**Kick-off: solar cardboard taxi**

Museum shops and toy shops ask us for a small solar toy that a child of seven or older builds and then drives. We will make a cardboard taxi that the buyer folds by hand, round a drive unit that we supply finished. It runs straight ahead when switched on and needs no steering or remote control.

Targets:
- Volume: 10,000 a year. It is a cheap product, so cost matters a great deal.
- Built car: at most 105 mm long, 75 mm wide and 60 mm high, and at most 50 g.
- Pack: everything lies flat in a box 22 mm deep inside. All printed parts come from one A4 sheet, our printer's format.
- Building: no glue and no tools.
- Speed: at least 1.5 km/h on a smooth floor.
- Running: 20 minutes (0.33 h) after five hours behind a sunny window. No other charging.
- Belly: at least 5 mm above the floor, for carpet edges.
- Electrical input: at most 0.24 W, even with the wheels held, so that nothing gets hot in a child's hand.
- Rough handling: a hand pressing with 50 N on the solar surface, 50 N pushing a driven wheel inward, and 4 mN m twisting the driven axle.
- Use: dry rooms, IP20. Toy safety to EN 71 and EN 62115, with any energy store reachable only with a tool.

We are a small toy firm with our own assembly and packing room. Our regular suppliers cover printing and converting, plastics, turned and pressed metal, wire goods, wood, rubber and foam, castings, and electronics assembly. Catalogue motors, cells and fasteners are open to us.

Please bring a layout, the drive calculation and a verdict on each target.

**Design reasoning**

**What a 43 g car asks of its motor**

I aim at 43 g, a weight of 0.42 N. On a smooth floor I allow 0.2 mN m at the driven axle for rolling and bearing drag. The wheels limit the useful torque: half the weight on the rear wheels, friction of 0.4 and a radius of 12.25 mm give 0.21 × 0.4 × 12.25 = 1.0 mN m before they slip. The hard loads come from the child, and they size the axles and bearings.

For the store I compare three kinds. Twenty minutes at a hard-working 95 mA is 114 coulombs. A capacitor falling from 2.7 to 1 V would need 67 F, typically a can about 18 mm across, and a flat base has about 11 mm inside. A lithium cell needs charge control and protection. A NiMH button cell of 1.2 V and 80 mAh, 15.5 × 6.1 mm, needs only a limited current, so I take that.

The motor is a 7 × 16.5 mm coreless type, rated 30,000 rpm at 3.6 V. With 9.4 ohms in the whole circuit, 2.2 of them a resistor that limits the input at stall, the cell's 1.25 V and 23 mA leave 1.03 V of back-EMF. At 1.12 mN m per ampere that is 8,800 rpm. Wheels of 24.5 mm then need about 22:1 for 400 rpm, or 1.85 km/h.

**Twenty-two to one above a 5 mm gap**

A worm would do it in one stage but pass only about half the power. Two spur stages need 47-tooth wheels on 10-tooth pinions. At module 0.3 such a wheel has a tip radius of 7.3 mm. With 0.3 mm of room and a 0.95 mm wall, the belly comes down to 3.7 mm, which fails. Three stages of 28/10 keep every wheel to 8.8 mm across and give 2.8³ = 22. I zigzag the centres, so that the middle gear rises between its neighbours. The belly then shows two small bulges, 6.6 mm above the floor.

I count on 73% through the gears. Stall torque at the axle is (133 − 12 mA) × 1.12 × 22 × 0.73 = 2.2 mN m, and at 95 mA it is 1.5. Rolling takes 0.2 and slip comes at 1.0, so the wheels spin before the motor stalls. A 4 mN m twist puts 4 / 4.2 = 0.95 N on the axle gear's teeth, about 7 MPa at their root.

Such small teeth need true centres. If housing and cover each held half the bores, both mouldings would set the mesh. Instead an acetal frame and plate carry motor, gear pins and rear axle in closed bores. This gearbox hangs on the rear axle with 0.1 mm of play and can be run before it goes in. The two compound gears are one part, in PA6. The motor pinion and axle gear are acetal, which leaves one PA6-on-PA6 mesh to rely on grease.

**Axles that a hand leans on**

The panel lies nearly over the front axle, so a 50 N press goes almost wholly there, 25 N to each wheel. From the middle of the bearing wall to the middle of the wheel is 9.65 mm, so a 1.5 mm rod sees 25 × 9.65 / 0.331 = 730 MPa. Soft wire would stay bent. I use headed bolt steel, hardened to 42 HRC.

Side load goes through a collar of 3.2 × 1 mm headed on the axle, so no press fit has to hold it. At the rear the collar bears on the gear frame, or through the axle gear on the plate, and webs in the housing take it to the side walls. At the front it runs between two ribs. One axle serves both places. Its ends are reduced to 1.35 mm and its gear seat is upset to 1.6 mm, so gear and gearbox slide over the end knurls untouched.

**A body with no glue, wheels that pack flat**

With 24.5 mm wheels fitted, the drive unit would not go into a 22 mm box. Without them it is 17.9 mm high. Loose moulded wheels would need another tool, while card wheels come from the sheet we already cut. Each is six discs of 0.6 mm card and a washer, keyed on a four-armed cross on an ABS hub. A pushed-on polypropylene cap holds them.

The body is one die-cut blank, about 125 × 142 mm flat, which leaves room on A4 for 24 discs and four washers. Sides, windscreen and tail fold down from the roof. Slots and locking tabs at each corner would be fiddly for a child, so plain tabs alternate there and nine studs on the base hold the body shut. Each stud's head overhangs its neck by 0.35 mm on one side only. The card's hole is 0.1 mm smaller than the head and 0.3 mm off its centre, so the panel is sprung aside to go on and falls back behind the barb.

Housing and cover are moulded ABS, mostly 1.4 mm thick and drafted 0.6 degrees. At 10,000 a year moulds pay, and they give studs, bearings, cell pocket and screw bosses in two pieces. A slide forms the lower halves of the headlamp studs. The housing has the loaded upper half of each axle bearing. The cover's half is wider and only keeps the axle in.

**Sun, cell and leads**

The panel is a bought 35 × 23 mm unit of 3.6 V and 25 mA, on foam tape in a bonnet recess. Nothing ends the charge, so a resistor must make it harmless. At about half its rated current I expect 4.1 V from the panel, so 180 ohms would pass (4.1 − 0.3 − 1.4) V / 180 ohms = 13 mA. That is a sixth of the cell's capacity each hour, where a tenth, 8 mA, is the usual limit for a charge that nothing ends. Weeks on a window sill could make a full cell gas and leak, so the resistor has 330 ohms: 2.4 / 330 = 7.3 mA, and still under 8 if the panel rises to 4.3 V. Its voltage at this small current must still be measured in full sun. A 2 V panel would suit a single cell better. With this one, much of the voltage is lost in the resistor, and I accept that.

One 18 × 28 mm board carries the slide switch, blocking diode, the charging and motor resistors, fuse and three keyed sockets. Diode, resistors and fuse are specified but not in the model yet. Pairs of thin leads run to panel, cell and motor. None crosses a moving joint, and each is long enough to plug in above the housing's rim.

**Putting it together**

Tape and panel go on first, with the panel's plug passed through a window in the recess floor. The housing is turned over for board, foam pad and cell. The gearbox is stacked on its frame, closed with two screws and given its hubs, then laid in, followed by the front axle. The plugs go in, and six screws hold the cover, whose own pad supports the motor. For service the cover comes off and the gearbox stays shut. The cell is not meant to be changed. The buyer folds the body on and stacks the wheels.

**Verdicts**

- Size: met, 93.6 × 64 × 53.5 mm over bumpers, caps and roof, within 105 × 75 × 60.
- Mass: met by my sum. Card body 4, housing and cover with screws 16.5, panel 3.3, cell 4.2, gearbox and motor 4.7, board 1.7 and axles with wheels 8 g, plus leads, make 43 g of the allowed 50.
- Pack and sheet: met, 18.5 of the box's 22 mm with the card sheet laid on top, and one A4 sheet.
- No glue or tools: met, with studs and push-on caps. The caps' force must still be measured against a seven-year-old's hand.
- Speed: met by calculation, 1.85 km/h with the motor's resistor, against 1.5.
- Running time: to be tested. With 180 ohms I would estimate 44 mAh from five hours behind glass, and 44 / 95 gives 28 minutes. The gentler charge through 330 ohms leaves at least 44 × 7.3 / 13.3 = 24 mAh: only 15 minutes at a hard-working 95 mA, but about an hour at the 23 mA of a smooth floor. I must ask you which load the 20 minutes mean. For 95 mA the board needs a charge cut-off, so that 180 ohms can return.
- Belly: met, 6.6 mm under the cover and 5.75 mm under the washers beside the wheels, where 5 is asked.
- Input: met by calculation. The motor's circuit alone would take 0.22 W at stall from the cell's usual 1.25 V, but 1.4² / 7.2 = 0.27 W just after a full charge. So the board has a 2.2 ohm resistor in series with the motor: 1.4² / 9.4 = 0.21 W, under the 0.24 W limit, at the cost of about 5% of the speed and a stall torque of 2.2 instead of 2.9 mN m.
- 50 N on the panel: to be tested. With an even press the axle's stress is in hand, but its free bow would be about 0.8 mm, so it comes to rest on the cover. A press at the panel's side edge would put 41 N on one wheel and nearly 1,200 MPa in the axle, about the steel's limit. So the axle must grow to 1.8 mm, for 690 MPa, and its gear seat and bores with it. The panel and recess floor need a press test too.
- 50 N on a wheel: to be tested. The collar's faces see about 10 MPa, but the axle's 0.95 mm end flat presses the ABS hub's floor with up to 70 MPa until the knurl and the surrounding plastic share the load. ABS yields at about 45, so the end must lose its chamfer: its full 1.35 mm gives 35 MPa.
- 4 mN m twist: met at the teeth, 7 MPa where acetal yields at about 60. The knurled joints are to be tested.
- IP20: met. The cover's switch slot is 2.8 × 4.8 mm, and only a 12.5 mm object must be kept out.
- Toy safety: the cell lies behind screws, as asked. The rest of EN 71 and EN 62115 is to be tested.
- Cost: not costed. Small gears and several moulds weigh on a cheap toy, so the nine moulded parts need quotes before release.

The other weak spot is the gear mesh. Its contact ratio is 1.45 as drawn, but I estimate only 1.04 with all play and moulding error against it. The first mouldings must be run and listened to.

design.py (build123d, millimetres) builds the pieces and their assembly, and ends with product, the parts list, where each made piece names the folder of its shop programs. Its other words: bodies: what moves as one, the first standing still; joins: how the copies of a body hold; joints: a tree, each at 0 in the pose drawn; holds_by: the pair that keeps a setting, or hand, or load; flexible: thin and springy; stops: copies that meet at the end of a range; couples: gears, screws, belts and cables; rolls: how it runs on the floor; cables: drawn only; order: each copy with the way it comes from, and how far; show: about six seconds of the product at work; along: threaded on before the wire is fixed; yearly: how many are made in a year; spec: the ratings, loads, sizes and flows of such a product; drives: what moves each axis. Part 1 of 2:

FILE: design.py
"""Solar card taxi: a folded card body on a moulded drive base with panel, cell, motor and spur gearbox."""
from math import acos, atan, cos, pi, radians, sin, tan

from build123d import *


# x runs across the car, y from the nose to the tail; it drives toward -y.

# Wheels and axles
WHEEL_D, WHEEL_PLIES, WHEEL_SEAT_X, WASHER_D = 24.5, 6, 26, 13
AXLE_Z = WHEEL_D / 2
FRONT_Y, WHEELBASE = 10, 62.5
REAR_Y = FRONT_Y + WHEELBASE
FRONT_TURN, REAR_TURN = 22, 8  # the hubs' crosses, from upright
AXLE_D, AXLE_L, AXLE_POINT, AXLE_PLAY = 1.5, 56, 0.2, 0.2
# The axle's ends are reduced and its gear's seat is upset, so that gear and gearbox slide over the ends' knurls untouched
END_D, END_L, SEAT_D, AXLE_STEP = 1.35, 4, 1.6, 0.2
KNURL = 0.15  # straight knurls on ends and seat stand so much larger over their crests
COLLAR_D, COLLAR_L, COLLAR_RIB = 3.2, 1, 5  # headed on the axle: it stops the gear and takes all side load
RELIEF_D, RELIEF_X = 2.3, 14  # the axles run free between their bearings in the side walls
PRESS, SHAFT_PRESS, END_FLOAT = 0.08, 0.02, 0.2  # interference of the motor's crush ribs, and of bores on a plain shaft
CROSS_SPAN, CROSS_ARM, CROSS_CORE, CROSS_SUNK = 7.6, 1.15, 3.4, 0.1
CROSS_DRAFT = 0.08  # so much thicker at its root; the cap's seat has none
HUB_D, HUB_RIM, HUB_CONE, HUB_BOSS_D, HUB_BOSS_L = 10.4, 1, 1.6, 4, 2.5
CAP_D, CAP_L, CAP_SLOT = 10.5, 2.4, 8.2
CRUSH_RIB, CRUSH_RIB_R, CRUSH_RIB_AT = 0.1, 0.4, 3  # ribs in the cap that are crushed on both flanks of two arms

# Card body
CARD, FOLD_GAP = 0.6, 0.05
FOLD_R = CARD
FOLD_OUT = FOLD_R + CARD
HALF_W, SILL_Z, BONNET_Z, ROOF_Z = 19.5, 9.5, 24.5, 53.5
ROOF_FRONT, ROOF_REAR, SCREEN_RAKE, TAIL_LEAN = 33.4, 86, 15, 2
# Each cabin corner has three tabs, measured down the end panel: from the side, from the end panel, from the side.
SCREEN_TABS = ((1.4, 5.8), (6.4, 23.8), (24.4, 29))
TAIL_TABS = ((6, 11.2), (11.8, 27.2), (27.8, 35))
TAB_L, TAB_SLANT, TAB_RELIEF = 3.2, 0.6, 0.3
TAB_ROOT = CARD + FOLD_GAP + FOLD_OUT
SCREEN_FOOT, SCREEN_TONGUE, SCREEN_TONGUE_X = 29, 32.3, 17.3
TAIL_FOOT, TAIL_TONGUE, TAIL_TONGUE_X = 40.2, 43.3, 8
SCREEN_WINDOW, SCREEN_WINDOW_AT, WINDOW_R = (28.5, 12.2), 10.1, 2
SIDE_WINDOW_Z, SIDE_WINDOW_REAR, PILLAR = (36, 49.6), 49.2, 5.7
PORTHOLE_D, PORTHOLE_X, PORTHOLE_AT = 8.5, 10.5, 11.2
NOTCH_W, NOTCH_TOP = 4.6, 14.8
FLAP_X, FLAP_Z, SILL_FRONT = 5.1, 13.3, 0.2
# Each stud's head overhangs its neck on one side: side studs and ovals below, lamps and tail stud above. The hole is nearly as large as
# the head and lies off its centre, so a panel is sprung aside to go on, and falls back behind the barb without crushing its rim.
BARB, STUD_GRIP = 0.35, 0.1
HOLE_SHIFT = BARB - STUD_GRIP / 2
HUB_X = WHEEL_SEAT_X - CARD  # a card washer lies between hub and wheel

# Housing
WALL, DRAFT, RIB, LEAD_IN = 1.4, 0.6, 1, 0.2
CORNER_R, BAY_R, ROOT_R = WALL / 2, 0.5, WALL / 4  # inside corners: between walls, close round the gearbox, and at ribs and bosses
BASE_X, BASE_FRONT, BASE_REAR, BASE_R = HALF_W - CARD - FOLD_GAP, CARD + FOLD_GAP, 85.6, 0.8
BASE_Z, CEILING = AXLE_Z - WALL, BONNET_Z - WALL
TAIL_DECK_Z = 18
RAMP_Y, HUMP_Z, PIP_Z = (56, 68), 23.8, 19.5  # the deck's fall, and its humps over gearbox and rear screws
WEB_Z, WEB_LEAD = 13.6, 0.5  # webs over the axles lead side loads into the walls
SEAM_W, SEAM_H = 0.2, 0.05  # the parting line on bumper and ovals
BUMPER_Y, BUMPER_Z, BUMPER_T, BUMPER_X, BUMPER_R = -4, 9.5, 2.9, 18.7, 3.2
LEDGE_X, LEDGE_Y, LEDGE_Z = 18.5, -1.3, 13.1
TAIL_BUMPER_X, TAIL_BUMPER_Y, TAIL_BUMPER_R = 8.3, 89.6, 1.8
GRILLE_W, GRILLE_Y = 9.4, -0.8
LAMP_D, LAMP_X, LAMP_Z, LAMP_PROUD = 4.4, 11.3, 19.6, 1.6
STUD_D, STUD_YS, STUD_Z, STUD_PROUD = 3.3, (3.7, 80.8), 13, 1.1
OVAL, OVAL_Y, OVAL_PROUD, OVAL_EDGE = (12, 3.8), 41.4, 0.7, 0.5
TAIL_STUD_D, TAIL_STUD_Z, TAIL_STUD_PROUD = 4.4, 15.4, 1.6
HEAD_LAND = 0.2  # between a stud's neck and its dome
RIM, RECESS_REAR, RECESS_Z = 1, 26.8, 21.3
PANEL, PANEL_Y, PANEL_EDGE, LAMINATE, TAPE_T = (35, 23, 2.2), 13.4, 3, 0.8, 0.5
PANEL_PADS, SOLDER_T = 4, 0.2
LEAD_WINDOW, LEAD_WINDOW_AT = (8, 6), (-6, 17)  # the panel's plug passes through it

# Bottom cover and screws
COVER_T, COVER_GAP, COVER_CHAMFER = WALL, 0.15, 0.3
SCREW_D, SCREW_L, SCREW_HEAD, PILOT_D, SCREW_HOLE, BOSS_D = 1.7, 5, (3.2, 1.4), 1.35, 2, 3.6
REAR_SCREWS = [(x, 80.5) for x in (-14, 14)]
COVER_SCREWS = [(-14, 5.5), (14, 5.5), *REAR_SCREWS, (0, 51.4), (14, 56.5)]  # the last two stand against the pads of cell and motor
PILOT_L, BOSS_Z, CUP_D, CUP_BORE, CUP_RIM, CUP_FLOOR = 4.8, 13.5, 5.8, 3.6, 0.8, 1.2
EDGE_RIB_X, EDGE_RIB_Y, EDGE_RIB_Z = 15.5, (13, 69.5), 14.8
KEEL_Z, KEEL_T, KEEL_FRONT, WELL_T, WELL_DRAFT, WELL_ROOM, KNOB_ROOM = 7.9, 1.2, 56, 0.95, 0.05, 0.5, 0.4
TROUGH_R = RELIEF_D / 2 + WELL_T

# Gear train, three stages of 28/10 = 22 : 1
# Contact ratio 1.45; 1.18 with all bearing play taken up, and 1.04 with 0.05 of moulding error on top.
MODULE, PRESSURE_ANGLE, SHIFT, BACKLASH = 0.3, 20, 0.35, 0.06
WHEEL_TEETH, PINION_TEETH, WHEEL_ADDENDUM, DEDENDUM = 28, 10, 1.05, 1.3
WHEEL_FACE, WHEEL_GAP, GEAR_FLOAT, GEAR_ROOM = 1.5, 0.7, 0.15, 0.3  # two wheels that float together still stay 0.4 apart
PINION_FACE, MOTOR_PINION_FACE = WHEEL_GAP + WHEEL_FACE + 2 * GEAR_FLOAT, WHEEL_FACE + 4 * GEAR_FLOAT
GEAR_BOSS, GEAR_BOSS_D, GEAR_HUB, GEAR_HUB_D = 0.3, 2.2, 1, 4
WEB_RING, WEB_SUNK = (2, 3.2), 0.4  # a groove in each wheel's side sinks the gate's stub; the wheel runs on the hub inside it
WHEEL_ROOM_R = MODULE * (WHEEL_TEETH / 2 + WHEEL_ADDENDUM - SHIFT) + GEAR_ROOM
STAGE, ZIGZAG = MODULE * (WHEEL_TEETH + PINION_TEETH) / 2, 40
RUN, RISE = STAGE * cos(radians(ZIGZAG)), STAGE * sin(radians(ZIGZAG))
SECOND_AT, FIRST_AT, MOTOR_AT = (-RUN, RISE), (-2 * RUN, 0), (-3 * RUN, RISE)  # from the rear axle, along the car and up
SECOND_Y, FIRST_Y, MOTOR_Y = (REAR_Y + at[0] for at in (SECOND_AT, FIRST_AT, MOTOR_AT))
SECOND_Z = MOTOR_Z = AXLE_Z + RISE
GEAR_L, GEAR_STEP, AXLE_GEAR_L = GEAR_BOSS + PINION_FACE + WHEEL_FACE, WHEEL_FACE + WHEEL_GAP, GEAR_HUB + WHEEL_FACE
AXLE_GEAR_X = -1.3  # each gear's end toward -x
COLLAR_X = AXLE_GEAR_X - COLLAR_L
SECOND_X = AXLE_GEAR_X + GEAR_HUB - 2 * GEAR_FLOAT - GEAR_BOSS
FIRST_X = SECOND_X + GEAR_STEP
FIRST_WHEEL_X = FIRST_X + GEAR_BOSS + PINION_FACE
PINION_X = FIRST_WHEEL_X - 2 * GEAR_FLOAT

# Gearbox: a frame and a plate with closed bores. It hangs on the rear axle, so only its own bores set the meshes
CHEEK, CHEEK_RIM, CASE_PLAY, CASE_FLOAT = 1.6, 2.2, 0.1, 0.15  # the last two: on the axle, and between the housing's webs
FRAME_X, PLATE_X = COLLAR_X - GEAR_FLOAT, FIRST_X + GEAR_L + GEAR_FLOAT + 2 * GEAR_BOSS  # inner faces
CASE_X = (FRAME_X - CHEEK, PLATE_X + CHEEK)  # outer faces
CASE_POSTS, POST_CORE = [(3.5, 5.9), (-10, 7.6)], (1.6, 4.2)  # from the rear axle
PIN_D, PIN_L, PIN_SUNK, PIN_FLOAT, PIN_BOSS_D, GEAR_PLAY = 1, 10, 0.7, 0.1, 2.8, 0.08  # ISO 2338 pins
PIN_X = PLATE_X + PIN_SUNK - PIN_L
THRUST_D, THRUST_BORE, THRUST_FLAT = 4, 2, 0.6  # the plate's post that the axle gear runs on, open toward the second wheel
MOTOR_D, MOTOR_L, SHAFT_D, SHAFT_L, SHAFT_FLAT = 7, 16.5, 1, 3.5, 0.35  # 716 coreless motor
MOTOR_X, MOTOR_PLAY, TAG_PITCH, TAG_L = 2.5, 0.3, 3, 0.6
SLEEVE_D, SLEEVE_BORE, SLEEVE_LIP, SLEEVE_MOUTH, SLEEVE_FLAT, SLEEVE_RIB_R = 9.2, 7.1, 1, 4.8, 1.8, 0.5
SLEEVE_END = FIRST_X - GEAR_FLOAT - GEAR_BOSS
CRADLE_X, CRADLE_W = -9, 5
MOTOR_PAD, MOTOR_PAD_SQUEEZE = (6, 3.5, 1), 0.35  # foam on the cover holds the can up against its cradle
MOTOR_PAD_Z = MOTOR_Z - MOTOR_D / 2 - MOTOR_PAD[2] + MOTOR_PAD_SQUEEZE
BAY_X = (CASE_X[0] - GEAR_ROOM, CASE_X[1] + SCREW_HEAD[1] + GEAR_ROOM)  # its room in the housing
BAY_REAR = REAR_Y + CASE_POSTS[0][0] + CHEEK_RIM + GEAR_ROOM

# Cell, board, switch and plugs
CELL_D, CELL_H, CELL_AT = 15.5, 6.1, (9.3, 44.5)  # 80 mAh NiMH button cell
CELL_LID, CELL_EDGE = (12.5, 0.4), 0.6  # the lid is the minus pole, the can the plus pole
CELL_SLEEVE, CELL_SLEEVE_MOUTH = 0.1, 12.7  # shrunk over the can's side and both its rims
CELL_TAB, CELL_TAB_REACH, CELL_TAB_TURN = (2.5, 7.5, 0.15), 5.8, 35  # each tab ends on its own pole; only insulated lead crosses the rim
POCKET_RIB, POCKET_DEPTH, POCKET_PLAY, CELL_PROPS = 5, 3.8, 0.2, 4
PAD_D, PAD_T, PAD_SQUEEZE = 12, 2, 0.65
CELL_Z = CEILING - PAD_T + PAD_SQUEEZE - CELL_H
BOARD, BOARD_AT, BOARD_HOLES = (18, 28, 0.8), (-8.1, 34.8, 18.7), [(6.4, 3), (-0.6, 11.2)]
BOARD_PEGS, PEG_D, PEG_HOLE, PEG_POST_D = [(6.5, -10.5), (-7.3, 1.4)], 1.3, 1.5, 2.6
SWITCH_AT, SWITCH_BODY, KNOB, SWITCH_TRAVEL = (-6, 8.1), (4.3, 8.6, 4.7), (2, 2, 4), 2  # SS22D07VG4
SWITCH_PINS = [(u, v, 0.8) for u in (-1.25, 1.25) for v in (-2, 0, 2)]  # across it, along it, hole
SWITCH_LEGS = [(0, v, 1.5) for v in (-4.1, 4.1)]
SOCKET, SOCKET_MOUTH, PLUG_NOSE, PLUG_BACK = (4, 4.25, 2.95), 2.6, (3, 3, 1.9), (4, 2, 2.8)  # JST SH, 2 poles
SOCKETS = {"panel": (-5.6, -10.4, 270), "cell": (-5.6, -2.6, 270), "motor": (1, -10.6, 0)}  # each faces the open bay
POLE_PITCH, WIRE_D, LOOP_R = 1, 0.5, 1.7

UPRIGHT = (Align.CENTER, Align.CENTER, Align.MIN)
ON_BOARD = Location(BOARD_AT, (0, 180, 0))  # its parts face the bottom cover
BOARD_SCREWS = [(BOARD_AT[0] - u, BOARD_AT[1] + v) for u, v in BOARD_HOLES]
SWITCH_X, SWITCH_Y = BOARD_AT[0] - SWITCH_AT[0], BOARD_AT[1] + SWITCH_AT[1]


# ---------------------------------------------------------------- features

def rod(d, x0, x1, y, z, mode=Mode.ADD):
    """A cylinder across the car."""
    with BuildSketch(Plane.YZ.offset(x0)) as section:
        with Locations((y, z)):
            Circle(d / 2)
    extrude(section.sketch, amount=x1 - x0, mode=mode)


def drafted(x0, x1, y0, y1, root, tip, r=0.0, mode=Mode.ADD):
    """A rib or pocket that has these sizes at its tip and widens toward its root."""
    grow = 2 * abs(tip - root) * tan(radians(DRAFT))
    with BuildSketch(Plane(((x0 + x1) / 2, (y0 + y1) / 2, root), x_dir=(1, 0, 0), z_dir=(0, 0, tip - root))) as plan:
        RectangleRounded(x1 - x0 + grow, y1 - y0 + grow, r + grow / 2) if r else Rectangle(x1 - x0 + grow, y1 - y0 + grow)
    extrude(plan.sketch, amount=abs(tip - root), taper=DRAFT, mode=mode)


def post(d, x, y, root, tip, mode=Mode.ADD):
    """A round boss or hole that is d across at its tip and widens toward its root."""
    with Locations(Plane((x, y, root), z_dir=(0, 0, tip - root))):
        Cone(d / 2 + abs(tip - root) * tan(radians(DRAFT)), d / 2, abs(tip - root), align=UPRIGHT, mode=mode)


def pilot(x, y, z, way):
    """A screw's pilot hole from z upward (1) or downward (-1), with its lead-in. It has its size at half its depth."""
    post(PILOT_D - PILOT_L * tan(radians(DRAFT)), x, y, z, z + way * PILOT_L, Mode.SUBTRACT)
    with Locations(Plane((x, y, z), z_dir=(0, 0, way))):
        Cone(PILOT_D / 2 + LEAD_IN, PILOT_D / 2, 2 * LEAD_IN, align=UPRIGHT, mode=Mode.SUBTRACT)


def stud_hole(size, barb):
    """The card's hole for a stud's head of that size, whose barb points up (1) or down (-1)."""
    with BuildSketch(mode=Mode.PRIVATE) as hole:
        with Locations((0, -barb * HOLE_SHIFT)):
            Ellipse(*((v - STUD_GRIP) / 2 for v in size)) if isinstance(size, tuple) else Circle((size - STUD_GRIP) / 2)
    return hole.sketch


def stud(at, way, size, barb, proud, root):
    """A round or oval stud, from its middle on the card's outer face: a neck through the card's hole, and a head before it."""
    seat = Plane(at, x_dir=Vector(0, 0, 1).cross(Vector(way)), z_dir=way).offset(FOLD_GAP)
    height = proud - FOLD_GAP
    with BuildPart(mode=Mode.PRIVATE) as head:
        if isinstance(size, tuple):
            with BuildSketch():
                Ellipse(size[0] / 2, size[1] / 2)
            extrude(amount=height)
            fillet(head.faces().sort_by(Axis.Z)[-1].edges(), OVAL_EDGE)
            with Locations((0, 0, height)):
                Box(size[0] - 3 * OVAL_EDGE, SEAM_W, 2 * SEAM_H)
        else:
            with BuildSketch(Plane.XZ) as half:
                with BuildLine():
                    Polyline((0, height), (0, 0), (size / 2, 0), (size / 2, HEAD_LAND))
                    TangentArc((0, height), (size / 2, HEAD_LAND), tangent=(1, 0))
                make_face()
            revolve(half.sketch, Axis.Z)
        with BuildSketch() as neck:
            add(stud_hole(size, barb))
            Ellipse(size[0] / 2, size[1] / 2, mode=Mode.INTERSECT) if isinstance(size, tuple) else Circle(size / 2, mode=Mode.INTERSECT)
        extrude(neck.sketch, amount=-root)
    add(seat * head.part)


def turned(points, fillets=(), r=0.0):
    """A body of revolution about z, from (radius, height) corners."""
    with BuildSketch(Plane.XZ) as half:
        Polygon(*points, align=None)
        for k in fillets:
            fillet(half.vertices().sort_by_distance((*points[k], 0))[0], r)
    revolve(half.sketch, Axis.Z)


def bore(d, z0, z1, lead=0.3, at=(0, 0)):
    """A bore along z, with a lead-in at z0."""
    r, mouth = d / 2, z0 + (lead if z1 > z0 else -lead)
    with BuildSketch(Plane((*at, 0), x_dir=(1, 0, 0), z_dir=(0, -1, 0))) as half:
        Polygon((0, z0), (r + LEAD_IN, z0), (r, mouth), (r, z1), (0, z1), align=None)
    revolve(half.sketch, Axis((*at, 0), (0, 0, 1)), mode=Mode.SUBTRACT)


def web_groove(z):
    """The ring that is sunk into a wheel's side at z."""
    (inner, outer), floor = WEB_RING, z - WEB_SUNK
    with BuildSketch(Plane.XZ) as half:
        Polygon((inner, z), (inner + LEAD_IN, floor), (outer - LEAD_IN, floor), (outer, z), align=None)
    revolve(half.sketch, Axis.Z, mode=Mode.SUBTRACT)


def cross(span, grow=0.0, z=0.0):
    """The four-armed section that keys wheel discs and cap to a hub."""
    with BuildSketch(Plane.XY.offset(z)) as section:
        Rectangle(span, CROSS_ARM + grow)
        Rectangle(CROSS_ARM + grow, span)
        Circle((CROSS_CORE + grow) / 2)
        fillet(section.vertices().filter_by(lambda v: Vector(v).length < CROSS_CORE * 0.6 and abs(v.X * v.Y) > 0.1), 0.8 - grow / 2)
        fillet(section.vertices().filter_by(lambda v: Vector(v).length > span / 2), 0.3 + grow / 2)
    return section.sketch


def teeth(count, shift, z=0.0):
    """An involute spur gear's outline, a tooth on +x. The wheels give all the backlash, so the pinions keep a land."""
    pitch_r, alpha = MODULE * count / 2, radians(PRESSURE_ANGLE)
    base_r, root_r = pitch_r * cos(alpha), pitch_r + MODULE * (shift - DEDENDUM)
    tip_r = pitch_r + MODULE * (shift + (1 if shift > 0 else WHEEL_ADDENDUM))
    thick = MODULE * (pi / 2 + 2 * shift * tan(alpha)) - (0 if shift > 0 else BACKLASH)

    def half_angle(r):
        roll = acos(min(base_r / r, 1))
        return thick / (2 * pitch_r) + tan(alpha) - alpha - tan(roll) + roll

    def at(r, angle):
        return r * cos(angle), r * sin(angle)

    foot_r, waist_r = root_r + 0.4 * MODULE, (base_r + tip_r) / 2
    with BuildSketch(Plane.XY.offset(z)) as outline:
        with BuildLine():
            for k in range(count):
                middle, step = 2 * pi * k / count, 2 * pi / count
                for side in (-1, 1):
                    flank = [at(r, middle + side * half_angle(r)) for r in (foot_r, base_r, waist_r, tip_r)]
                    Line(*flank[:2])
                    ThreePointArc(*flank[1:])
                Line(at(tip_r, middle - half_angle(tip_r)), at(tip_r, middle + half_angle(tip_r)))
                ThreePointArc(at(foot_r, middle + half_angle(foot_r)), at(root_r, middle + step / 2), at(foot_r, middle + step - half_angle(foot_r)))
        make_face()
    return outline.sketch


# ---------------------------------------------------------------- card

def end_plane(y, way, lean):
    """The outer face of windscreen (way -1) or tail (way 1): x across, y down the panel from the roof's edge."""
    return Plane((0, y, ROOF_Z), x_dir=(way, 0, 0), z_dir=(0, way * cos(radians(lean)), sin(radians(lean))))


SCREEN, TAIL = end_plane(ROOF_FRONT, -1, SCREEN_RAKE), end_plane(ROOF_REAR, 1, TAIL_LEAN)
SIDE, ROOF, NOSE = Plane.YZ.offset(HALF_W), Plane.XY.offset(ROOF_Z), Plane.XZ


def behind(end, down, depth=0.0):
    """(y, z) of a place so far down an end panel and so deep behind its face."""
    point = end.from_local_coords((0, down, -depth))
    return point.Y, point.Z


def level(end, z, depth=0.0):
    """(y, z) of the place at height z that lies so deep behind an end panel's face."""
    return behind(end, (z - ROOF_Z + depth * end.z_dir.Z) / end.y_dir.Z, depth)


def crease(panel, a, b, angle=90):
    """Folds the card inward along a to b, with the panel on the left. Gives the flange's plane: x from b to a, y outward."""
    a, b = panel.from_local_coords(a), panel.from_local_coords(b)
    along = (b - a).normalized()
    axis = Axis(a - panel.z_dir * FOLD_OUT, along)
    with BuildSketch(Plane(a, x_dir=along, z_dir=along.cross(panel.z_dir))) as edge:
        Rectangle((b - a).length, CARD, align=(Align.MIN, Align.MAX))
    revolve(edge.sketch, axis, angle)
    normal = panel.z_dir.rotate(Axis((0, 0, 0), along), angle)
    return Plane(b + (normal - panel.z_dir) * FOLD_OUT, x_dir=-along, z_dir=normal)


def tab(panel, a, b):
    """A corner tab, folded square to its panel."""
    width = (Vector(b) - Vector(a)).length
    with BuildSketch(crease(panel, a, b)) as flange:
        Polygon((0, 0), (width, 0), (width - TAB_SLANT, TAB_L), (TAB_SLANT, TAB_L), align=None)
    extrude(flange.sketch, amount=-CARD)


def make_card_body():
    """One blank: sides, windscreen and tail fold down from the roof, and two flaps fold round the nose."""
    roof_x, tab_x, inside_x = HALF_W - FOLD_OUT, HALF_W - TAB_ROOT, HALF_W - CARD - FOLD_GAP
    screen_top, tail_top = (FOLD_OUT * tan(radians(90 - lean) / 2) for lean in (SCREEN_RAKE, TAIL_LEAN))
    roof_front, roof_rear, eaves = ROOF_FRONT + screen_top, ROOF_REAR - tail_top, ROOF_Z - FOLD_OUT

    def side_edge(end, tabs):
        """The side's edge at one corner, from the top: set back where it has a tab, flush between."""
        upper, middle, lower = tabs
        return [*(behind(end, s, TAB_ROOT) for s in upper), behind(end, middle[0] + TAB_RELIEF), behind(end, middle[1] - TAB_RELIEF), *(behind(end, s, TAB_ROOT) for s in lower)]

    def end_edge(top, tabs):
        """An end panel's edge, from the top: it covers the side's tabs and is set back for its own."""
        upper, middle, lower = tabs
        return [(0, top), (roof_x, top), (HALF_W, top + TAB_RELIEF), (HALF_W, upper[1] - TAB_RELIEF),
                (tab_x, middle[0]), (tab_x, middle[1]), (HALF_W, lower[0] + TAB_RELIEF)]

    front, rear = side_edge(SCREEN, SCREEN_TABS), side_edge(TAIL, TAIL_TABS)
    with BuildPart() as body:
        # roof
        with BuildSketch(ROOF):
            Polygon((0, roof_front), (roof_x, roof_front), (roof_x, roof_rear), (0, roof_rear), align=None)
        extrude(amount=-CARD)
        crease(ROOF, (roof_x, roof_front), (roof_x, roof_rear))
        crease(ROOF, (0, roof_front), (roof_x, roof_front), 90 - SCREEN_RAKE)
        crease(ROOF, (roof_x, roof_rear), (0, roof_rear), 90 - TAIL_LEAN)

        # side, with its window, stud holes and axle notches
        with BuildSketch(mode=Mode.PRIVATE) as window:
            low, high = SIDE_WINDOW_Z
            Polygon(level(SCREEN, low, PILLAR), (SIDE_WINDOW_REAR, low), (SIDE_WINDOW_REAR, high), level(SCREEN, high, PILLAR), align=None)
            fillet(window.vertices(), WINDOW_R)
        with BuildSketch(SIDE):
            Polygon((roof_front, eaves), *front, level(SCREEN, BONNET_Z, CARD), (FOLD_OUT, BONNET_Z), (FOLD_OUT, FLAP_Z), (SILL_FRONT, FLAP_Z - TAB_RELIEF), (SILL_FRONT, SILL_Z),
                    level(TAIL, SILL_Z), behind(TAIL, TAIL_TABS[2][1] + 3 * TAB_RELIEF), *rear[::-1],
                    behind(TAIL, TAIL_TABS[0][0] - TAB_RELIEF, CARD + FOLD_GAP), (roof_rear, eaves), align=None)
            add(window.sketch, mode=Mode.SUBTRACT)
            with Locations(*[(y, STUD_Z) for y in STUD_YS]):
                add(stud_hole(STUD_D, -1), mode=Mode.SUBTRACT)
            with Locations((OVAL_Y, STUD_Z)):
                add(stud_hole(OVAL, -1), mode=Mode.SUBTRACT)
            with Locations((FRONT_Y, SILL_Z), (REAR_Y, SILL_Z)):
                SlotOverall(2 * (NOTCH_TOP - SILL_Z), NOTCH_W, rotation=90, mode=Mode.SUBTRACT)
        extrude(amount=-CARD)
        for a, b in (front[0:2], front[4:6], rear[1::-1], rear[:3:-1]):
            tab(SIDE, a, b)

        # nose flap, on its headlamp
        crease(SIDE, (FOLD_OUT, BONNET_Z), (FOLD_OUT, FLAP_Z))
        with BuildSketch(NOSE) as flap:
            Polygon((FLAP_X, FLAP_Z), (roof_x, FLAP_Z), (roof_x, BONNET_Z), (FLAP_X, BONNET_Z), align=None)
            fillet(flap.vertices().group_by(Axis.X)[0], 0.5)
            with Locations((LAMP_X, LAMP_Z)):
                add(stud_hole(LAMP_D, 1), mode=Mode.SUBTRACT)
        extrude(amount=-CARD)

        # windscreen; its tongue catches behind the solar panel's edge
        with BuildSketch(SCREEN):
            edge = [*end_edge(screen_top, SCREEN_TABS), (HALF_W, SCREEN_FOOT), (SCREEN_TONGUE_X, SCREEN_FOOT), (SCREEN_TONGUE_X, SCREEN_TONGUE), (0, SCREEN_TONGUE)]
            Polygon(*[(-x, s) for x, s in reversed(edge)], align=None)
            with Locations((0, SCREEN_WINDOW_AT)):
                RectangleRounded(*SCREEN_WINDOW, WINDOW_R, mode=Mode.SUBTRACT)
        extrude(amount=-CARD)
        tab(SCREEN, *[(-tab_x, s) for s in SCREEN_TABS[1][::-1]])

        # tail; its tongue hangs between the rear bumpers
        with BuildSketch(TAIL):
            Polygon(*end_edge(tail_top, TAIL_TABS), (HALF_W, TAIL_TABS[2][1]), (inside_x, TAIL_TABS[2][1] + TAB_RELIEF), (inside_x, TAIL_FOOT),
                    (TAIL_TONGUE_X, TAIL_FOOT), (TAIL_TONGUE_X, TAIL_TONGUE), (0, TAIL_TONGUE), align=None)
            with Locations((PORTHOLE_X, PORTHOLE_AT)):
                Circle(PORTHOLE_D / 2, mode=Mode.SUBTRACT)
        extrude(amount=-CARD)
        tab(TAIL, *[(tab_x, s) for s in TAIL_TABS[1]])

        # the other half, and the hole for the tail stud
        mirror(about=Plane.YZ)
        with BuildSketch(TAIL):
            with Locations((0, (ROOF_Z - TAIL_STUD_Z) / cos(radians(TAIL_LEAN)))):
                add(stud_hole(TAIL_STUD_D, 1), rotation=180)
        extrude(amount=-CARD, mode=Mode.SUBTRACT)
    return body.part


def keyed_disc(d):
    with BuildPart() as disc:
        with BuildSketch():
            Circle(d / 2)
            add(cross(CROSS_SPAN + CROSS_DRAFT, CROSS_DRAFT), mode=Mode.SUBTRACT)
        extrude(amount=CARD)
    return disc.part


def make_wheel_disc():
    return keyed_disc(WHEEL_D)


def make_wheel_washer():
    return keyed_disc(WASHER_D)


# ---------------------------------------------------------------- housing and cover

def axle_seats(wider=0.0):
    """The housing's half of each bearing sets the axle's place; the cover's half is wider, and only keeps it in."""
    d = AXLE_D + AXLE_PLAY
    for y in (FRONT_Y, REAR_Y):
        with BuildSketch(Plane.YZ) as section:
            with Locations((y, AXLE_Z)):
                SlotOverall(d + wider, d) if wider else Circle(d / 2)
        extrude(section.sketch, amount=HALF_W, both=True, mode=Mode.SUBTRACT)
        rod(RELIEF_D, -RELIEF_X, RELIEF_X, y, AXLE_Z, Mode.SUBTRACT)


def bumper_bar(x0, x1, root, tip, z, height, corner, edge, round_below=True, seam=False):
    """A bar with two round corners and round edges, standing out from an end wall."""
    with BuildPart(mode=Mode.PRIVATE) as bar:
        with BuildSketch(Plane.XY.offset(z)) as plan:
            with Locations(((x0 + x1) / 2, (root + tip) / 2)):
                Rectangle(x1 - x0, abs(tip - root))
            fillet(plan.vertices().filter_by(lambda v: abs(v.Y - tip) < 0.01), corner)
        extrude(amount=height)
        rims = bar.edges().group_by(Axis.Z)
        fillet([e for e in rims[-1] + (rims[0] if round_below else []) if abs(e.center().Y - root) > 0.01], edge)
        if seam:
            with BuildSketch(Plane.XY.offset(z + height / 2)) as line:
                with Locations(((x0 + x1) / 2, (BASE_FRONT + tip - SEAM_H) / 2)):
                    Rectangle(x1 - x0 + 2 * SEAM_H, BASE_FRONT - tip + SEAM_H)
                fillet(line.vertices().group_by(Axis.Y)[0], corner + SEAM_H)
            extrude(line.sketch, amount=SEAM_W / 2, both=True)
    add(bar.part)


def above_deck(depth=0.0):
    """Seen from the side: all that lies over the deck where it falls toward the tail, and so deep into it."""
    start, end = RAMP_Y
    shift = depth * tan(atan((BONNET_Z - TAIL_DECK_Z) / (end - start)) / 2)
    with BuildSketch(Plane.YZ) as profile:
        Polygon((start - shift, ROOF_Z), (start - shift, BONNET_Z - depth), (end - shift, TAIL_DECK_Z - depth),
                (TAIL_BUMPER_Y, TAIL_DECK_Z - depth), (TAIL_BUMPER_Y, ROOF_Z), align=None)
        fillet(profile.vertices().sort_by_distance((end, TAIL_DECK_Z, 0))[0], 2 + depth)
    return profile.sketch


def make_housing():
    """The drive base's shell, open below. Its studs hold the card body."""
    in_x, in_front, in_rear = BASE_X - WALL, BASE_FRONT + WALL, BASE_REAR - WALL
    root, lean = CEILING + 0.1, (CEILING - BASE_Z) * tan(radians(DRAFT))
    left, right = BAY_X
    with BuildPart() as housing:
        # shell, parted at the side studs
        with BuildSketch(Plane.XY.offset(STUD_Z)) as plan:
            with Locations((0, (BASE_FRONT + BASE_REAR) / 2)):
                RectangleRounded(2 * BASE_X, BASE_REAR - BASE_FRONT, BASE_R)
        extrude(amount=BONNET_Z - STUD_Z, taper=DRAFT)
        extrude(plan.sketch, amount=BASE_Z - STUD_Z)

        # grille and bumpers
        with BuildPart() as grille:
            drafted(-GRILLE_W / 2, GRILLE_W / 2, GRILLE_Y + lean, BASE_FRONT + RIM, LEDGE_Z - 1, BONNET_Z, r=0.6)
            fillet(grille.edges().group_by(Axis.Z)[-1], 0.4)
        bumper_bar(-BUMPER_X, BUMPER_X, in_front, BUMPER_Y, BUMPER_Z, BUMPER_T, BUMPER_R, 1.4, seam=True)
        ledge_z = BUMPER_Z + BUMPER_T / 2
        bumper_bar(-LEDGE_X, LEDGE_X, in_front, LEDGE_Y, ledge_z, LEDGE_Z - ledge_z, 1.2, 0.9, round_below=False)
        for x0, x1 in ((-BUMPER_X, -TAIL_BUMPER_X), (TAIL_BUMPER_X, BUMPER_X)):
            bumper_bar(x0, x1, in_rear, TAIL_BUMPER_Y, BUMPER_Z, BUMPER_T, TAIL_BUMPER_R, 1.2)

        # headlamps, side studs, oval bosses and tail stud
        tail_y = level(TAIL, TAIL_STUD_Z)[0]
        for side in (-1, 1):
            stud((side * LAMP_X, 0, LAMP_Z), (0, -1, 0), LAMP_D, 1, LAMP_PROUD, WALL)
            for y in STUD_YS:
                stud((side * HALF_W, y, STUD_Z), (side, 0, 0), STUD_D, -1, STUD_PROUD, WALL)
            stud((side * HALF_W, OVAL_Y, STUD_Z), (side, 0, 0), OVAL, -1, OVAL_PROUD, WALL)
        stud((0, tail_y, TAIL_STUD_Z), (0, 1, 0), TAIL_STUD_D, 1, TAIL_STUD_PROUD, tail_y - in_rear)

        # the panel's recess
        with BuildPart(mode=Mode.SUBTRACT) as recess:
            drafted(RIM + lean - BASE_X, BASE_X - RIM - lean, BASE_FRONT + RIM + lean, RECESS_REAR, BONNET_Z, RECESS_Z)
            fillet(recess.edges().filter_by_position(Axis.Z, RECESS_Z - WALL, CEILING), CORNER_R)

        # the room inside, one wall under recess, deck and hump
        with BuildPart(mode=Mode.SUBTRACT) as room:
            drafted(lean - in_x, in_x - lean, in_front + lean, in_rear - lean, BASE_Z, CEILING)
            drafted(WALL - GRILLE_W / 2, GRILLE_W / 2 - WALL, GRILLE_Y + WALL + lean, in_front + WALL, BUMPER_Z, CEILING)
            with BuildPart(mode=Mode.SUBTRACT) as tray:
                drafted(-HALF_W, HALF_W, GRILLE_Y, RECESS_REAR + WALL, root, RECESS_Z - WALL)
                fillet(tray.edges().group_by(Axis.Z)[0].sort_by(Axis.Y)[-1], CORNER_R + WALL)
            extrude(above_deck(WALL), amount=HALF_W, both=True, mode=Mode.SUBTRACT)
            fillet([e for e in room.edges() if e.center().Z > AXLE_Z and not e.is_interior], CORNER_R)
            with BuildPart() as bay:
                drafted(left, right, RAMP_Y[0] - WALL, BAY_REAR, AXLE_Z, HUMP_Z - WALL)
                fillet(bay.edges().filter_by_position(Axis.Z, BOSS_Z, BONNET_Z), BAY_R)
        with Locations((*LEAD_WINDOW_AT, RECESS_Z)):
            Box(*LEAD_WINDOW, 3 * WALL, mode=Mode.SUBTRACT)
        shell = housing.part

        # webs from the side walls, which stop the gearbox and back the ribs beside the front axle's collar
        collar = (COLLAR_X - END_FLOAT, COLLAR_X + COLLAR_L + END_FLOAT)
        for side, beside, case in ((-1, collar[0], CASE_X[0] - CASE_FLOAT), (1, collar[1], CASE_X[1] + CASE_FLOAT)):
            wall = side * (in_x + WALL / 4)
            drafted(*sorted((beside, beside + side * RIB)), FRONT_Y - COLLAR_RIB / 2, FRONT_Y + COLLAR_RIB / 2, RECESS_Z - WALL / 2, AXLE_Z)
            drafted(*sorted((beside + side * RIB / 2, wall)), FRONT_Y - RIB / 2, FRONT_Y + RIB / 2, RECESS_Z - WALL / 2, WEB_Z)
            with BuildPart() as web:
                drafted(*sorted((case + side * lean / 2, wall)), REAR_Y - RIB / 2, REAR_Y + RIB / 2, root, WEB_Z)
                chamfer(web.edges().group_by(Axis.Z)[0].sort_by(Axis.X)[0 if side > 0 else -1], WEB_LEAD)

        # the motor's cradle, and a stop behind its can
        can_top, can_end = MOTOR_Z + MOTOR_D / 2, MOTOR_X - MOTOR_L - MOTOR_PLAY - CASE_FLOAT
        drafted(CRADLE_X - RIB / 2, CRADLE_X + RIB / 2, MOTOR_Y - CRADLE_W / 2, MOTOR_Y + CRADLE_W / 2, root, can_top)
        drafted(-in_x - WALL / 4, can_end, MOTOR_Y - RIB / 2, MOTOR_Y + RIB / 2, root, can_top - RIB)

        # cell pocket: three ribs and the side wall
        (x, y), near = CELL_AT, CELL_D / 2 + CELL_SLEEVE + POCKET_PLAY
        for y0 in (y - near - RIB, y + near):
            drafted(x - POCKET_RIB + RIB, x + RIB, y0, y0 + RIB, root, CEILING - POCKET_DEPTH)
        drafted(x - near - RIB, x - near, y - POCKET_RIB / 2, y + POCKET_RIB / 2, root, CEILING - POCKET_DEPTH)

        # screw bosses, and pegs that locate the board
        for x, y, z in [*((x, y, BOSS_Z) for x, y in COVER_SCREWS), *((x, y, BOARD_AT[2]) for x, y in BOARD_SCREWS)]:
            post(BOSS_D, x, y, RECESS_Z - WALL / 2 if y < RECESS_REAR else root, z)
            pilot(x, y, z, 1)
        for u, v in BOARD_PEGS:
            x, y = BOARD_AT[0] - u, BOARD_AT[1] + v
            post(PEG_POST_D, x, y, RECESS_Z - WALL / 2 if y < RECESS_REAR else root, BOARD_AT[2])
            with Locations(Location((x, y, BOARD_AT[2]), (180, 0, 0))):
                Cylinder(PEG_D / 2, BOARD[2], align=UPRIGHT)
                with Locations((0, 0, BOARD[2])):
                    Cone(PEG_D / 2, PEG_D / 2 - LEAD_IN, 3 * LEAD_IN, align=UPRIGHT)

        # ribs and bosses are rounded into the three ceilings
        ceilings = (RECESS_Z - WALL, CEILING, TAIL_DECK_Z - WALL)
        fillet([e for e in new_edges(shell, combined=housing.part) if any(abs((e @ 0).Z - z) + abs((e @ 1).Z - z) < 0.01 for z in ceilings)], ROOT_R)

        # the deck falls toward the tail, but for the humps over the gearbox and the rear screws
        with BuildPart(mode=Mode.SUBTRACT):
            extrude(above_deck(), amount=HALF_W, both=True)
            with BuildPart(mode=Mode.SUBTRACT) as hump:
                drafted(left - WALL, right + WALL, RAMP_Y[0], BAY_REAR + WALL, TAIL_DECK_Z - WALL, HUMP_Z, r=1.2)
                fillet(hump.edges().group_by(Axis.Z)[-1], 1)
            for at in REAR_SCREWS:
                post(BOSS_D, *at, TAIL_DECK_Z - WALL, PIP_Z, Mode.SUBTRACT)
        fillet(housing.edges().sort_by_distance(((left + right) / 2, BAY_REAR + WALL, TAIL_DECK_Z))[0], CORNER_R)  # all round the hump's foot

        # axle bearings, in slots that the cover's troughs close
        with BuildSketch(Plane.YZ):
            with Locations((FRONT_Y, AXLE_Z), (REAR_Y, AXLE_Z)):
                Trapezoid(2 * (TROUGH_R + COVER_GAP + LEAD_IN), 2, 85, align=(Align.CENTER, Align.MAX))
        extrude(amount=HALF_W, both=True, mode=Mode.SUBTRACT)
        axle_seats()
    return housing.part


def well(x0, x1, y, r, mode=Mode.ADD):
    """A half-round bulge or hollow under a wheel that turns at the axles' height."""
    with BuildSketch(Plane((0, y, AXLE_Z))) as half:
        Polygon((x0 - WELL_DRAFT, 0), (x0, -r), (x1, -r), (x1 + WELL_DRAFT, 0), align=None)
        fillet(half.vertices().group_by(Axis.Y)[0], 0.9 if mode == Mode.ADD else 0.1)
    revolve(half.sketch, Axis((0, y, AXLE_Z), (1, 0, 0)), 180, mode=mode)


def make_bottom_cover():
    """Closes the housing and the lower half of the axles' bearings."""
    x, front, rear = BASE_X - WALL - COVER_GAP, BASE_FRONT + WALL + COVER_GAP, BASE_REAR - WALL - COVER_GAP
    left, right, keel_rear = CASE_X[0] - GEAR_ROOM, CASE_X[1] + GEAR_ROOM, REAR_Y + WHEEL_ROOM_R + 0.1
    wells = [(x0 - WELL_ROOM, x0 + width + WELL_ROOM, y, r) for x0, width, y, r in (
        (AXLE_GEAR_X + GEAR_HUB, WHEEL_FACE, REAR_Y, WHEEL_ROOM_R), (FIRST_WHEEL_X, WHEEL_FACE, FIRST_Y, WHEEL_ROOM_R), (COLLAR_X, COLLAR_L, FRONT_Y, COLLAR_D / 2 + GEAR_ROOM))]
    pad_seat = [middle + side * (size / 2 + COVER_GAP) for middle, size in zip((CRADLE_X, MOTOR_Y), MOTOR_PAD) for side in (-1, 1)]
    with BuildPart() as cover:
        # troughs under the axles
        for y in (FRONT_Y, REAR_Y):
            rod(2 * TROUGH_R, -BASE_X, BASE_X, y, AXLE_Z)
        split(bisect_by=Plane.XY.offset(AXLE_Z), keep=Keep.BOTTOM)

        # the keel under the gearbox, the wells that bulge from it, and the floor
        with BuildPart() as keel:
            drafted(left - KEEL_T, right + KEEL_T, KEEL_FRONT - KEEL_T, keel_rear + KEEL_T, AXLE_Z, KEEL_Z, r=1.2)
            fillet(keel.edges().group_by(Axis.Z)[0], 0.8)
        for x0, x1, y, r in wells:
            well(x0 - WELL_T, x1 + WELL_T, y, r + WELL_T)
        with BuildPart() as floor:
            with BuildSketch(Plane.XY.offset(AXLE_Z)):
                with Locations((0, (front + rear) / 2)):
                    RectangleRounded(2 * x, rear - front, CORNER_R)
            extrude(amount=-COVER_T)
            chamfer(floor.edges().group_by(Axis.Z)[-1], COVER_CHAMFER)

        # a stiffening rib along each edge, and two ribs that hold the cell against its pad
        for side in (-1, 1):
            drafted(*sorted((side * EDGE_RIB_X, side * (EDGE_RIB_X + RIB))), *EDGE_RIB_Y, AXLE_Z - COVER_T / 2, EDGE_RIB_Z)
        for y, reach in ((CELL_AT[1] - CELL_PROPS, 0.5), (CELL_AT[1] + CELL_PROPS, CELL_PROPS)):
            drafted(CELL_AT[0] - CELL_PROPS, CELL_AT[0] + reach, y - RIB / 2, y + RIB / 2, AXLE_Z - COVER_T / 2, CELL_Z)

        # cups that sink the screw heads and centre the housing's bosses
        for at in COVER_SCREWS:
            post(CUP_D, *at, AXLE_Z - COVER_T / 2, BOSS_Z + CUP_RIM)
            post(CUP_BORE, *at, BASE_Z, BOSS_Z - CUP_FLOOR, Mode.SUBTRACT)
            with Locations((*at, BOSS_Z)):
                Cone(BOSS_D / 2 + COVER_GAP, BOSS_D / 2 + COVER_GAP + LEAD_IN, CUP_RIM, align=UPRIGHT, mode=Mode.SUBTRACT)
                with Locations((0, 0, CUP_RIM)):
                    Cylinder(CUP_D / 2 + COVER_GAP, COVER_T, align=UPRIGHT, mode=Mode.SUBTRACT)
                Cylinder(SCREW_HOLE / 2, 3 * COVER_T, mode=Mode.SUBTRACT)

        # hollows, bearing halves, and the slot for the switch's knob
        drafted(left, right, KEEL_FRONT, keel_rear, AXLE_Z, KEEL_Z + KEEL_T, r=0.3, mode=Mode.SUBTRACT)
        for x0, x1, y, r in wells:
            well(x0, x1, y, r, Mode.SUBTRACT)
        drafted(*pad_seat, AXLE_Z, MOTOR_PAD_Z, r=0.3, mode=Mode.SUBTRACT)
        axle_seats(2 * COVER_GAP)
        with BuildSketch(Plane.XY.offset(AXLE_Z)):
            with Locations((SWITCH_X, SWITCH_Y)):
                RectangleRounded(KNOB[0] + 2 * KNOB_ROOM, KNOB[1] + SWITCH_TRAVEL + 2 * KNOB_ROOM, KNOB_ROOM)
        extrude(amount=-COVER_T, mode=Mode.SUBTRACT)
    return cover.part


# ---------------------------------------------------------------- gearbox, axles and gears

def cheek(z):
    """The outline that frame and plate share, round axle, first pin and posts. Their origin lies on the axle, z along it."""
    with BuildSketch(Plane.XY.offset(z)) as outline:
        Polygon((0, 0), *CASE_POSTS, FIRST_AT, align=None)
        offset(amount=CHEEK_RIM)
    return outline.sketch


def make_gear_frame():
    """Carries motor, gear pins and one bearing of the rear axle"""
    back = CASE_X[0]
    with BuildPart() as frame:
        # the motor's sleeve, and the lip that stops the can
        post(SLEEVE_D, *MOTOR_AT, back, MOTOR_X + SLEEVE_LIP)

        # cheek, the bosses that the gears run against, and the plate's posts
        extrude(cheek(back), amount=CHEEK)
        pins = [(FIRST_AT, FIRST_X - GEAR_FLOAT), (SECOND_AT, SECOND_X - GEAR_FLOAT)]
        for at, face in pins:
            post(PIN_BOSS_D, *at, FRAME_X, face)
        for at in CASE_POSTS:
            post(BOSS_D, *at, FRAME_X, PLATE_X)

        # bores
        for at, face in pins:
            bore(PIN_D - SHAFT_PRESS, face, PIN_X, at=at)
        for at in CASE_POSTS:
            pilot(*at, PLATE_X, -1)
            post(POST_CORE[0], *at, back, back + POST_CORE[1], Mode.SUBTRACT)
        bore(AXLE_D + CASE_PLAY, FRAME_X, back)

        # four crush ribs in the sleeve grip and centre the can
        post(SLEEVE_BORE, *MOTOR_AT, back, MOTOR_X, Mode.SUBTRACT)
        with Locations((*MOTOR_AT, back)):
            Cone(SLEEVE_BORE / 2 + 2 * LEAD_IN, SLEEVE_BORE / 2, 2 * LEAD_IN, align=UPRIGHT, mode=Mode.SUBTRACT)
            Cylinder(SLEEVE_MOUTH / 2, MOTOR_X + SLEEVE_LIP - back, align=UPRIGHT, mode=Mode.SUBTRACT)
        rib_foot = back + 2 * RIB
        with Locations((*MOTOR_AT, rib_foot)), PolarLocations((MOTOR_D - PRESS) / 2 + SLEEVE_RIB_R, 4, 45):
            Cone(SLEEVE_RIB_R - LEAD_IN, SLEEVE_RIB_R, RIB, align=(Align.CENTER, Align.CENTER, Align.MAX))
            Cylinder(SLEEVE_RIB_R, MOTOR_X - rib_foot, align=UPRIGHT)

        # beside the gears only the sleeve's front half goes on
        with BuildPart(mode=Mode.SUBTRACT):
            with Locations((MOTOR_AT[0] + SLEEVE_FLAT, MOTOR_AT[1], SLEEVE_END)):
                Box(SLEEVE_D / 2, 2 * SLEEVE_D, SLEEVE_D, align=(Align.MIN, Align.CENTER, Align.MIN))
            post(PIN_BOSS_D, *FIRST_AT, FRAME_X, pins[0][1], Mode.SUBTRACT)
            post(BOSS_D, *CASE_POSTS[1], FRAME_X, PLATE_X, Mode.SUBTRACT)
    return frame.part


def make_gear_plate():
    """Shuts the gearbox. The two gear pins are its dowels"""
    axle_face = AXLE_GEAR_X + AXLE_GEAR_L + GEAR_FLOAT
    pins = [(FIRST_AT, FIRST_X + GEAR_L + GEAR_FLOAT), (SECOND_AT, SECOND_X + GEAR_L + GEAR_FLOAT)]
    with BuildPart() as plate:
        extrude(cheek(PLATE_X), amount=CHEEK)
        post(PIN_BOSS_D, *FIRST_AT, PLATE_X, pins[0][1])

        # two posts reach down to the second gear and the axle gear, each with a flat where the wheel before passes it
        for d, at, face, toward, flat in ((PIN_BOSS_D, *pins[1], 180 + ZIGZAG, STAGE - WHEEL_ROOM_R), (THRUST_D, (0, 0), axle_face, 180 - ZIGZAG, THRUST_FLAT)):
            with BuildPart():
                post(d, *at, PLATE_X, face)
                with Locations(Location((*at, PLATE_X), (0, 0, toward))), Locations((flat, 0, 0)):
                    Box(d, 2 * d, PLATE_X - face, align=(Align.MIN, Align.CENTER, Align.MAX), mode=Mode.SUBTRACT)

        # bores
        for at, face in pins:
            bore(PIN_D - SHAFT_PRESS, face, PIN_X + PIN_L + PIN_FLOAT, at=at)
        post(THRUST_BORE, 0, 0, axle_face, PLATE_X, Mode.SUBTRACT)
        bore(AXLE_D + CASE_PLAY, PLATE_X, CASE_X[1])
        with Locations(*[(*at, PLATE_X) for at in CASE_POSTS]):
            Cylinder(SCREW_HOLE / 2, CHEEK, align=UPRIGHT, mode=Mode.SUBTRACT)
    return plate.part


def axle_profile(upset):
    """The axle's (radius, z) corners from end to end, with those of its upset middle."""
    r, end_r, end, neck = AXLE_D / 2, END_D / 2, AXLE_L / 2, AXLE_L / 2 - END_L
    tip = [(r, neck - AXLE_STEP), (end_r, neck), (end_r, end - AXLE_POINT), (end_r - AXLE_POINT, end), (0, end)]
    return [*((radius, -z) for radius, z in tip[::-1]), *upset, *tip]


AXLE_UPSET = [(AXLE_D / 2, COLLAR_X), (COLLAR_D / 2, COLLAR_X), (COLLAR_D / 2, AXLE_GEAR_X), (SEAT_D / 2, AXLE_GEAR_X),
              (SEAT_D / 2, AXLE_GEAR_X + AXLE_GEAR_L - 2 * AXLE_STEP), (AXLE_D / 2, AXLE_GEAR_X + AXLE_GEAR_L)]

def make_axle():
    """The same in front and behind. Hardened to 42 HRC, to bear a hand's 50 N on one axle. Its knurls are drawn plain"""
    with BuildPart() as axle:
        turned(axle_profile(AXLE_UPSET))
    return axle.part


def make_hub():
    with BuildPart() as hub:
        turned([(0, -HUB_BOSS_L), (HUB_BOSS_D / 2 - 0.1, -HUB_BOSS_L), (HUB_BOSS_D / 2, -HUB_CONE), (HUB_D / 2, -HUB_RIM), (HUB_D / 2, 0), (0, 0)], fillets=(1, 2, 3), r=0.4)
        cap_seat = cross(CROSS_SPAN, z=(WHEEL_PLIES + 1) * CARD)
        loft([cross(CROSS_SPAN + CROSS_DRAFT, CROSS_DRAFT), cap_seat], ruled=True)
        extrude(cap_seat, amount=CAP_L - CROSS_SUNK)
        chamfer(hub.edges().group_by(Axis.Z)[-1], 0.1)
        bore(END_D - SHAFT_PRESS, -HUB_BOSS_L, AXLE_L / 2 - HUB_X, lead=HUB_CONE)  # the axle stops on its floor
    return hub.part


def make_wheel_cap():
    with BuildPart() as cap:
        turned([(0, 0), (CAP_D / 2, 0), (CAP_D / 2 - 0.05, CAP_L), (0, CAP_L)], fillets=(2,), r=0.3)
        extrude(cross(CAP_SLOT, -SHAFT_PRESS), amount=CAP_L, mode=Mode.SUBTRACT)
        chamfer([e for w in cap.faces().sort_by(Axis.Z)[0].inner_wires() for e in w.edges()], LEAD_IN)
        with Locations((0, 0, 2 * LEAD_IN)), GridLocations(2 * CRUSH_RIB_AT, CROSS_ARM + 2 * (CRUSH_RIB_R - CRUSH_RIB), 2, 2):
            Cone(CRUSH_RIB_R - 2 * CRUSH_RIB, CRUSH_RIB_R, 3 * LEAD_IN, align=UPRIGHT)
            with Locations((0, 0, 3 * LEAD_IN)):
                Cylinder(CRUSH_RIB_R, CAP_L - 5 * LEAD_IN, align=UPRIGHT)
    return cap.part


def make_axle_gear():
    with BuildPart() as gear:
        Cylinder(GEAR_HUB_D / 2, GEAR_HUB, align=UPRIGHT)
        extrude(teeth(WHEEL_TEETH, -SHIFT, GEAR_HUB), amount=WHEEL_FACE)
        web_groove(AXLE_GEAR_L)
        bore(SEAT_D - SHAFT_PRESS, 0, AXLE_GEAR_L)
    return gear.part


def make_compound_gear():
    with BuildPart() as gear:
        Cylinder(GEAR_BOSS_D / 2, GEAR_BOSS, align=UPRIGHT)
        extrude(teeth(PINION_TEETH, SHIFT, GEAR_BOSS), amount=PINION_FACE)
        extrude(teeth(WHEEL_TEETH, -SHIFT, GEAR_BOSS + PINION_FACE), amount=WHEEL_FACE)
        web_groove(GEAR_L)
        bore(PIN_D + GEAR_PLAY, 0, GEAR_L)
    return gear.part


def make_motor_pinion():
    with BuildPart() as pinion:
        extrude(teeth(PINION_TEETH, SHIFT), amount=MOTOR_PINION_FACE)
        with BuildSketch():
            Circle((SHAFT_D - SHAFT_PRESS) / 2)
            with Locations((SHAFT_FLAT, 0)):
                Rectangle(SHAFT_D, SHAFT_D, align=(Align.MIN, Align.CENTER), mode=Mode.SUBTRACT)
        extrude(amount=MOTOR_PINION_FACE, mode=Mode.SUBTRACT)
        Cone(SHAFT_D / 2 + LEAD_IN / 2, SHAFT_FLAT - 0.05, 2 * LEAD_IN, align=UPRIGHT, mode=Mode.SUBTRACT)
    return pinion.part


# ---------------------------------------------------------------- pads and board

def make_panel_tape():
    """Double-sided foam tape under the solar panel"""
    with BuildPart() as tape:
        with BuildSketch():
            RectangleRounded(PANEL[0] - 2, PANEL[1] - 2, 1)
            with Locations((LEAD_WINDOW_AT[0], LEAD_WINDOW_AT[1] - PANEL_Y)):
                RectangleRounded(*LEAD_WINDOW, 1, mode=Mode.SUBTRACT)
        extrude(amount=TAPE_T)
    return tape.part


def make_cell_pad():
    with BuildPart() as pad:
        Cylinder(PAD_D / 2, PAD_T, align=UPRIGHT)
    return pad.part


def make_motor_pad():
    with BuildPart() as pad:
        with BuildSketch():
            RectangleRounded(*MOTOR_PAD[:2], 1)
        extrude(amount=MOTOR_PAD[2])
    return pad.part


def make_switch_board():
    with BuildPart() as board:
        with BuildSketch():
            RectangleRounded(*BOARD[:2], 1)
            with Locations(*BOARD_HOLES):
                Circle(SCREW_HOLE / 2, mode=Mode.SUBTRACT)
            with Locations(*BOARD_PEGS):
                Circle(PEG_HOLE / 2, mode=Mode.SUBTRACT)
            for u, v, hole in SWITCH_PINS + SWITCH_LEGS:
                with Locations((SWITCH_AT[0] + u, SWITCH_AT[1] + v)):
                    Circle(hole / 2, mode=Mode.SUBTRACT)
        extrude(amount=BOARD[2])
    return board.part


# ---------------------------------------------------------------- bought pieces

def make_solar_panel():
    """Cells on a laminate, under a cushion of clear epoxy."""
    with BuildPart() as panel:
        length, width, height = PANEL
        for angle in (0, 30, 60, 90):
            inset = PANEL_EDGE * (1 - cos(radians(angle)))
            with BuildSketch(Plane.XY.offset(LAMINATE + (height - LAMINATE) * sin(radians(angle)))):
                RectangleRounded(length - 2 * inset, width - 2 * inset, 1 + inset / 2)
        loft()
        with BuildSketch():
            RectangleRounded(length, width, 1)
        extrude(amount=LAMINATE)
        with Locations(*[(LEAD_WINDOW_AT[0] + side * PANEL_PADS / 2, LEAD_WINDOW_AT[1] - PANEL_Y, 0) for side in (-1, 1)]):
            Box(2, 2, 2 * SOLDER_T)  # solder pads
    return panel.part


def make_motor_can():
    with BuildPart() as can:
        turned([(0, -MOTOR_L), (MOTOR_D / 2, -MOTOR_L), (MOTOR_D / 2, 0), (0, 0)], fillets=(1, 2), r=0.3)
        with Locations((0, -TAG_PITCH / 2, -MOTOR_L), (0, TAG_PITCH / 2, -MOTOR_L)):
            Box(0.8, 0.8, 2 * TAG_L)
        Cylinder(SHAFT_D / 2 + 0.02, 2 * (MOTOR_L - 2), mode=Mode.SUBTRACT)
    return can.part


def make_motor_rotor():
    with BuildPart() as rotor:
        with Locations((0, 0, 2.1 - MOTOR_L)):
            Cylinder(SHAFT_D / 2, MOTOR_L - 2.1 + SHAFT_L, align=UPRIGHT)
        chamfer(rotor.edges().group_by(Axis.Z)[-1], 0.1)
        with Locations((SHAFT_FLAT, 0, PINION_X - MOTOR_X)):
            Box(SHAFT_D, SHAFT_D, SHAFT_L, align=(Align.MIN, Align.CENTER, Align.MIN), mode=Mode.SUBTRACT)
    return rotor.part


def make_cell():
    lid_d, lid_h = CELL_LID
    with BuildPart() as cell:
        turned([(0, 0), (lid_d / 2, 0), (lid_d / 2, lid_h), (CELL_D / 2, lid_h), (CELL_D / 2, CELL_H), (0, CELL_H)], fillets=(3, 4), r=CELL_EDGE)
    return cell.part


def make_cell_sleeve():
    mouth, outer, low, high = CELL_SLEEVE_MOUTH / 2, CELL_D / 2 + CELL_SLEEVE, CELL_LID[1] - CELL_SLEEVE, CELL_H + CELL_SLEEVE
    with BuildPart() as sleeve:
        turned([(mouth, low), (outer, low), (outer, high), (mouth, high)], fillets=(1, 2), r=CELL_EDGE + CELL_SLEEVE)
        add(make_cell(), mode=Mode.SUBTRACT)
    return sleeve.part


def make_cell_tab():
    """A nickel strip with its lead soldered on, spot-welded to each pole by the cell's maker."""
    with BuildPart() as strip:
        with Locations((0, -CELL_TAB_REACH, 0)):
            Box(*CELL_TAB, align=(Align.CENTER, Align.MIN, Align.CENTER))
    return strip.part


def make_slide_switch():
    with BuildPart() as switch:
        Box(*SWITCH_BODY, align=UPRIGHT)
        with Locations((0, 0, SWITCH_BODY[2])):
            Box(KNOB[0] + 0.1, KNOB[1] + SWITCH_TRAVEL, 2, mode=Mode.SUBTRACT)
        with Locations((0, 0, SWITCH_BODY[2] - 1.2)):
            Box(KNOB[0] + 1.1, KNOB[1] + SWITCH_TRAVEL + 3, 1.6, mode=Mode.SUBTRACT)
        for u, v, hole in SWITCH_PINS + SWITCH_LEGS:
            with Locations((u, v, 0)):
                Cylinder(hole / 2 - 0.1, 2.5, align=(Align.CENTER, Align.CENTER, Align.MAX))
    return switch.part


def make_switch_knob():
    with BuildPart() as knob:
        with Locations((0, 0, -1.2)):
            Box(KNOB[0] + 1, KNOB[1] + 3, 1.5)
            Box(*KNOB[:2], KNOB[2] + 1.2, align=UPRIGHT)
    return knob.part


def plug_nose(grow):
    """A plug's section, with the key that lets it in one way only."""
    with BuildSketch(Plane.XZ.offset(SOCKET_MOUTH)) as section:
        with Locations((0, SOCKET[2] / 2)):
            Rectangle(PLUG_NOSE[0] + grow, PLUG_NOSE[2] + grow)
        with Locations((0, SOCKET[2] / 2 - 0.5)):
            Rectangle(PLUG_NOSE[0] + 0.5 + grow, 0.5 + grow)
    return section.sketch


def make_socket():
    with BuildPart() as socket:
        with Locations((0, -SOCKET_MOUTH, 0)):
            Box(*SOCKET, align=(Align.CENTER, Align.MIN, Align.MIN))
        extrude(plug_nose(-0.02), amount=-PLUG_NOSE[1] - 0.1, mode=Mode.SUBTRACT)
    return socket.part


def make_plug():
    with BuildPart() as plug:
        with Locations((0, -SOCKET_MOUTH, SOCKET[2] / 2)):
            Box(*PLUG_BACK, align=(Align.CENTER, Align.MAX, Align.CENTER))
        extrude(plug_nose(0), amount=-PLUG_NOSE[1])
    return plug.part
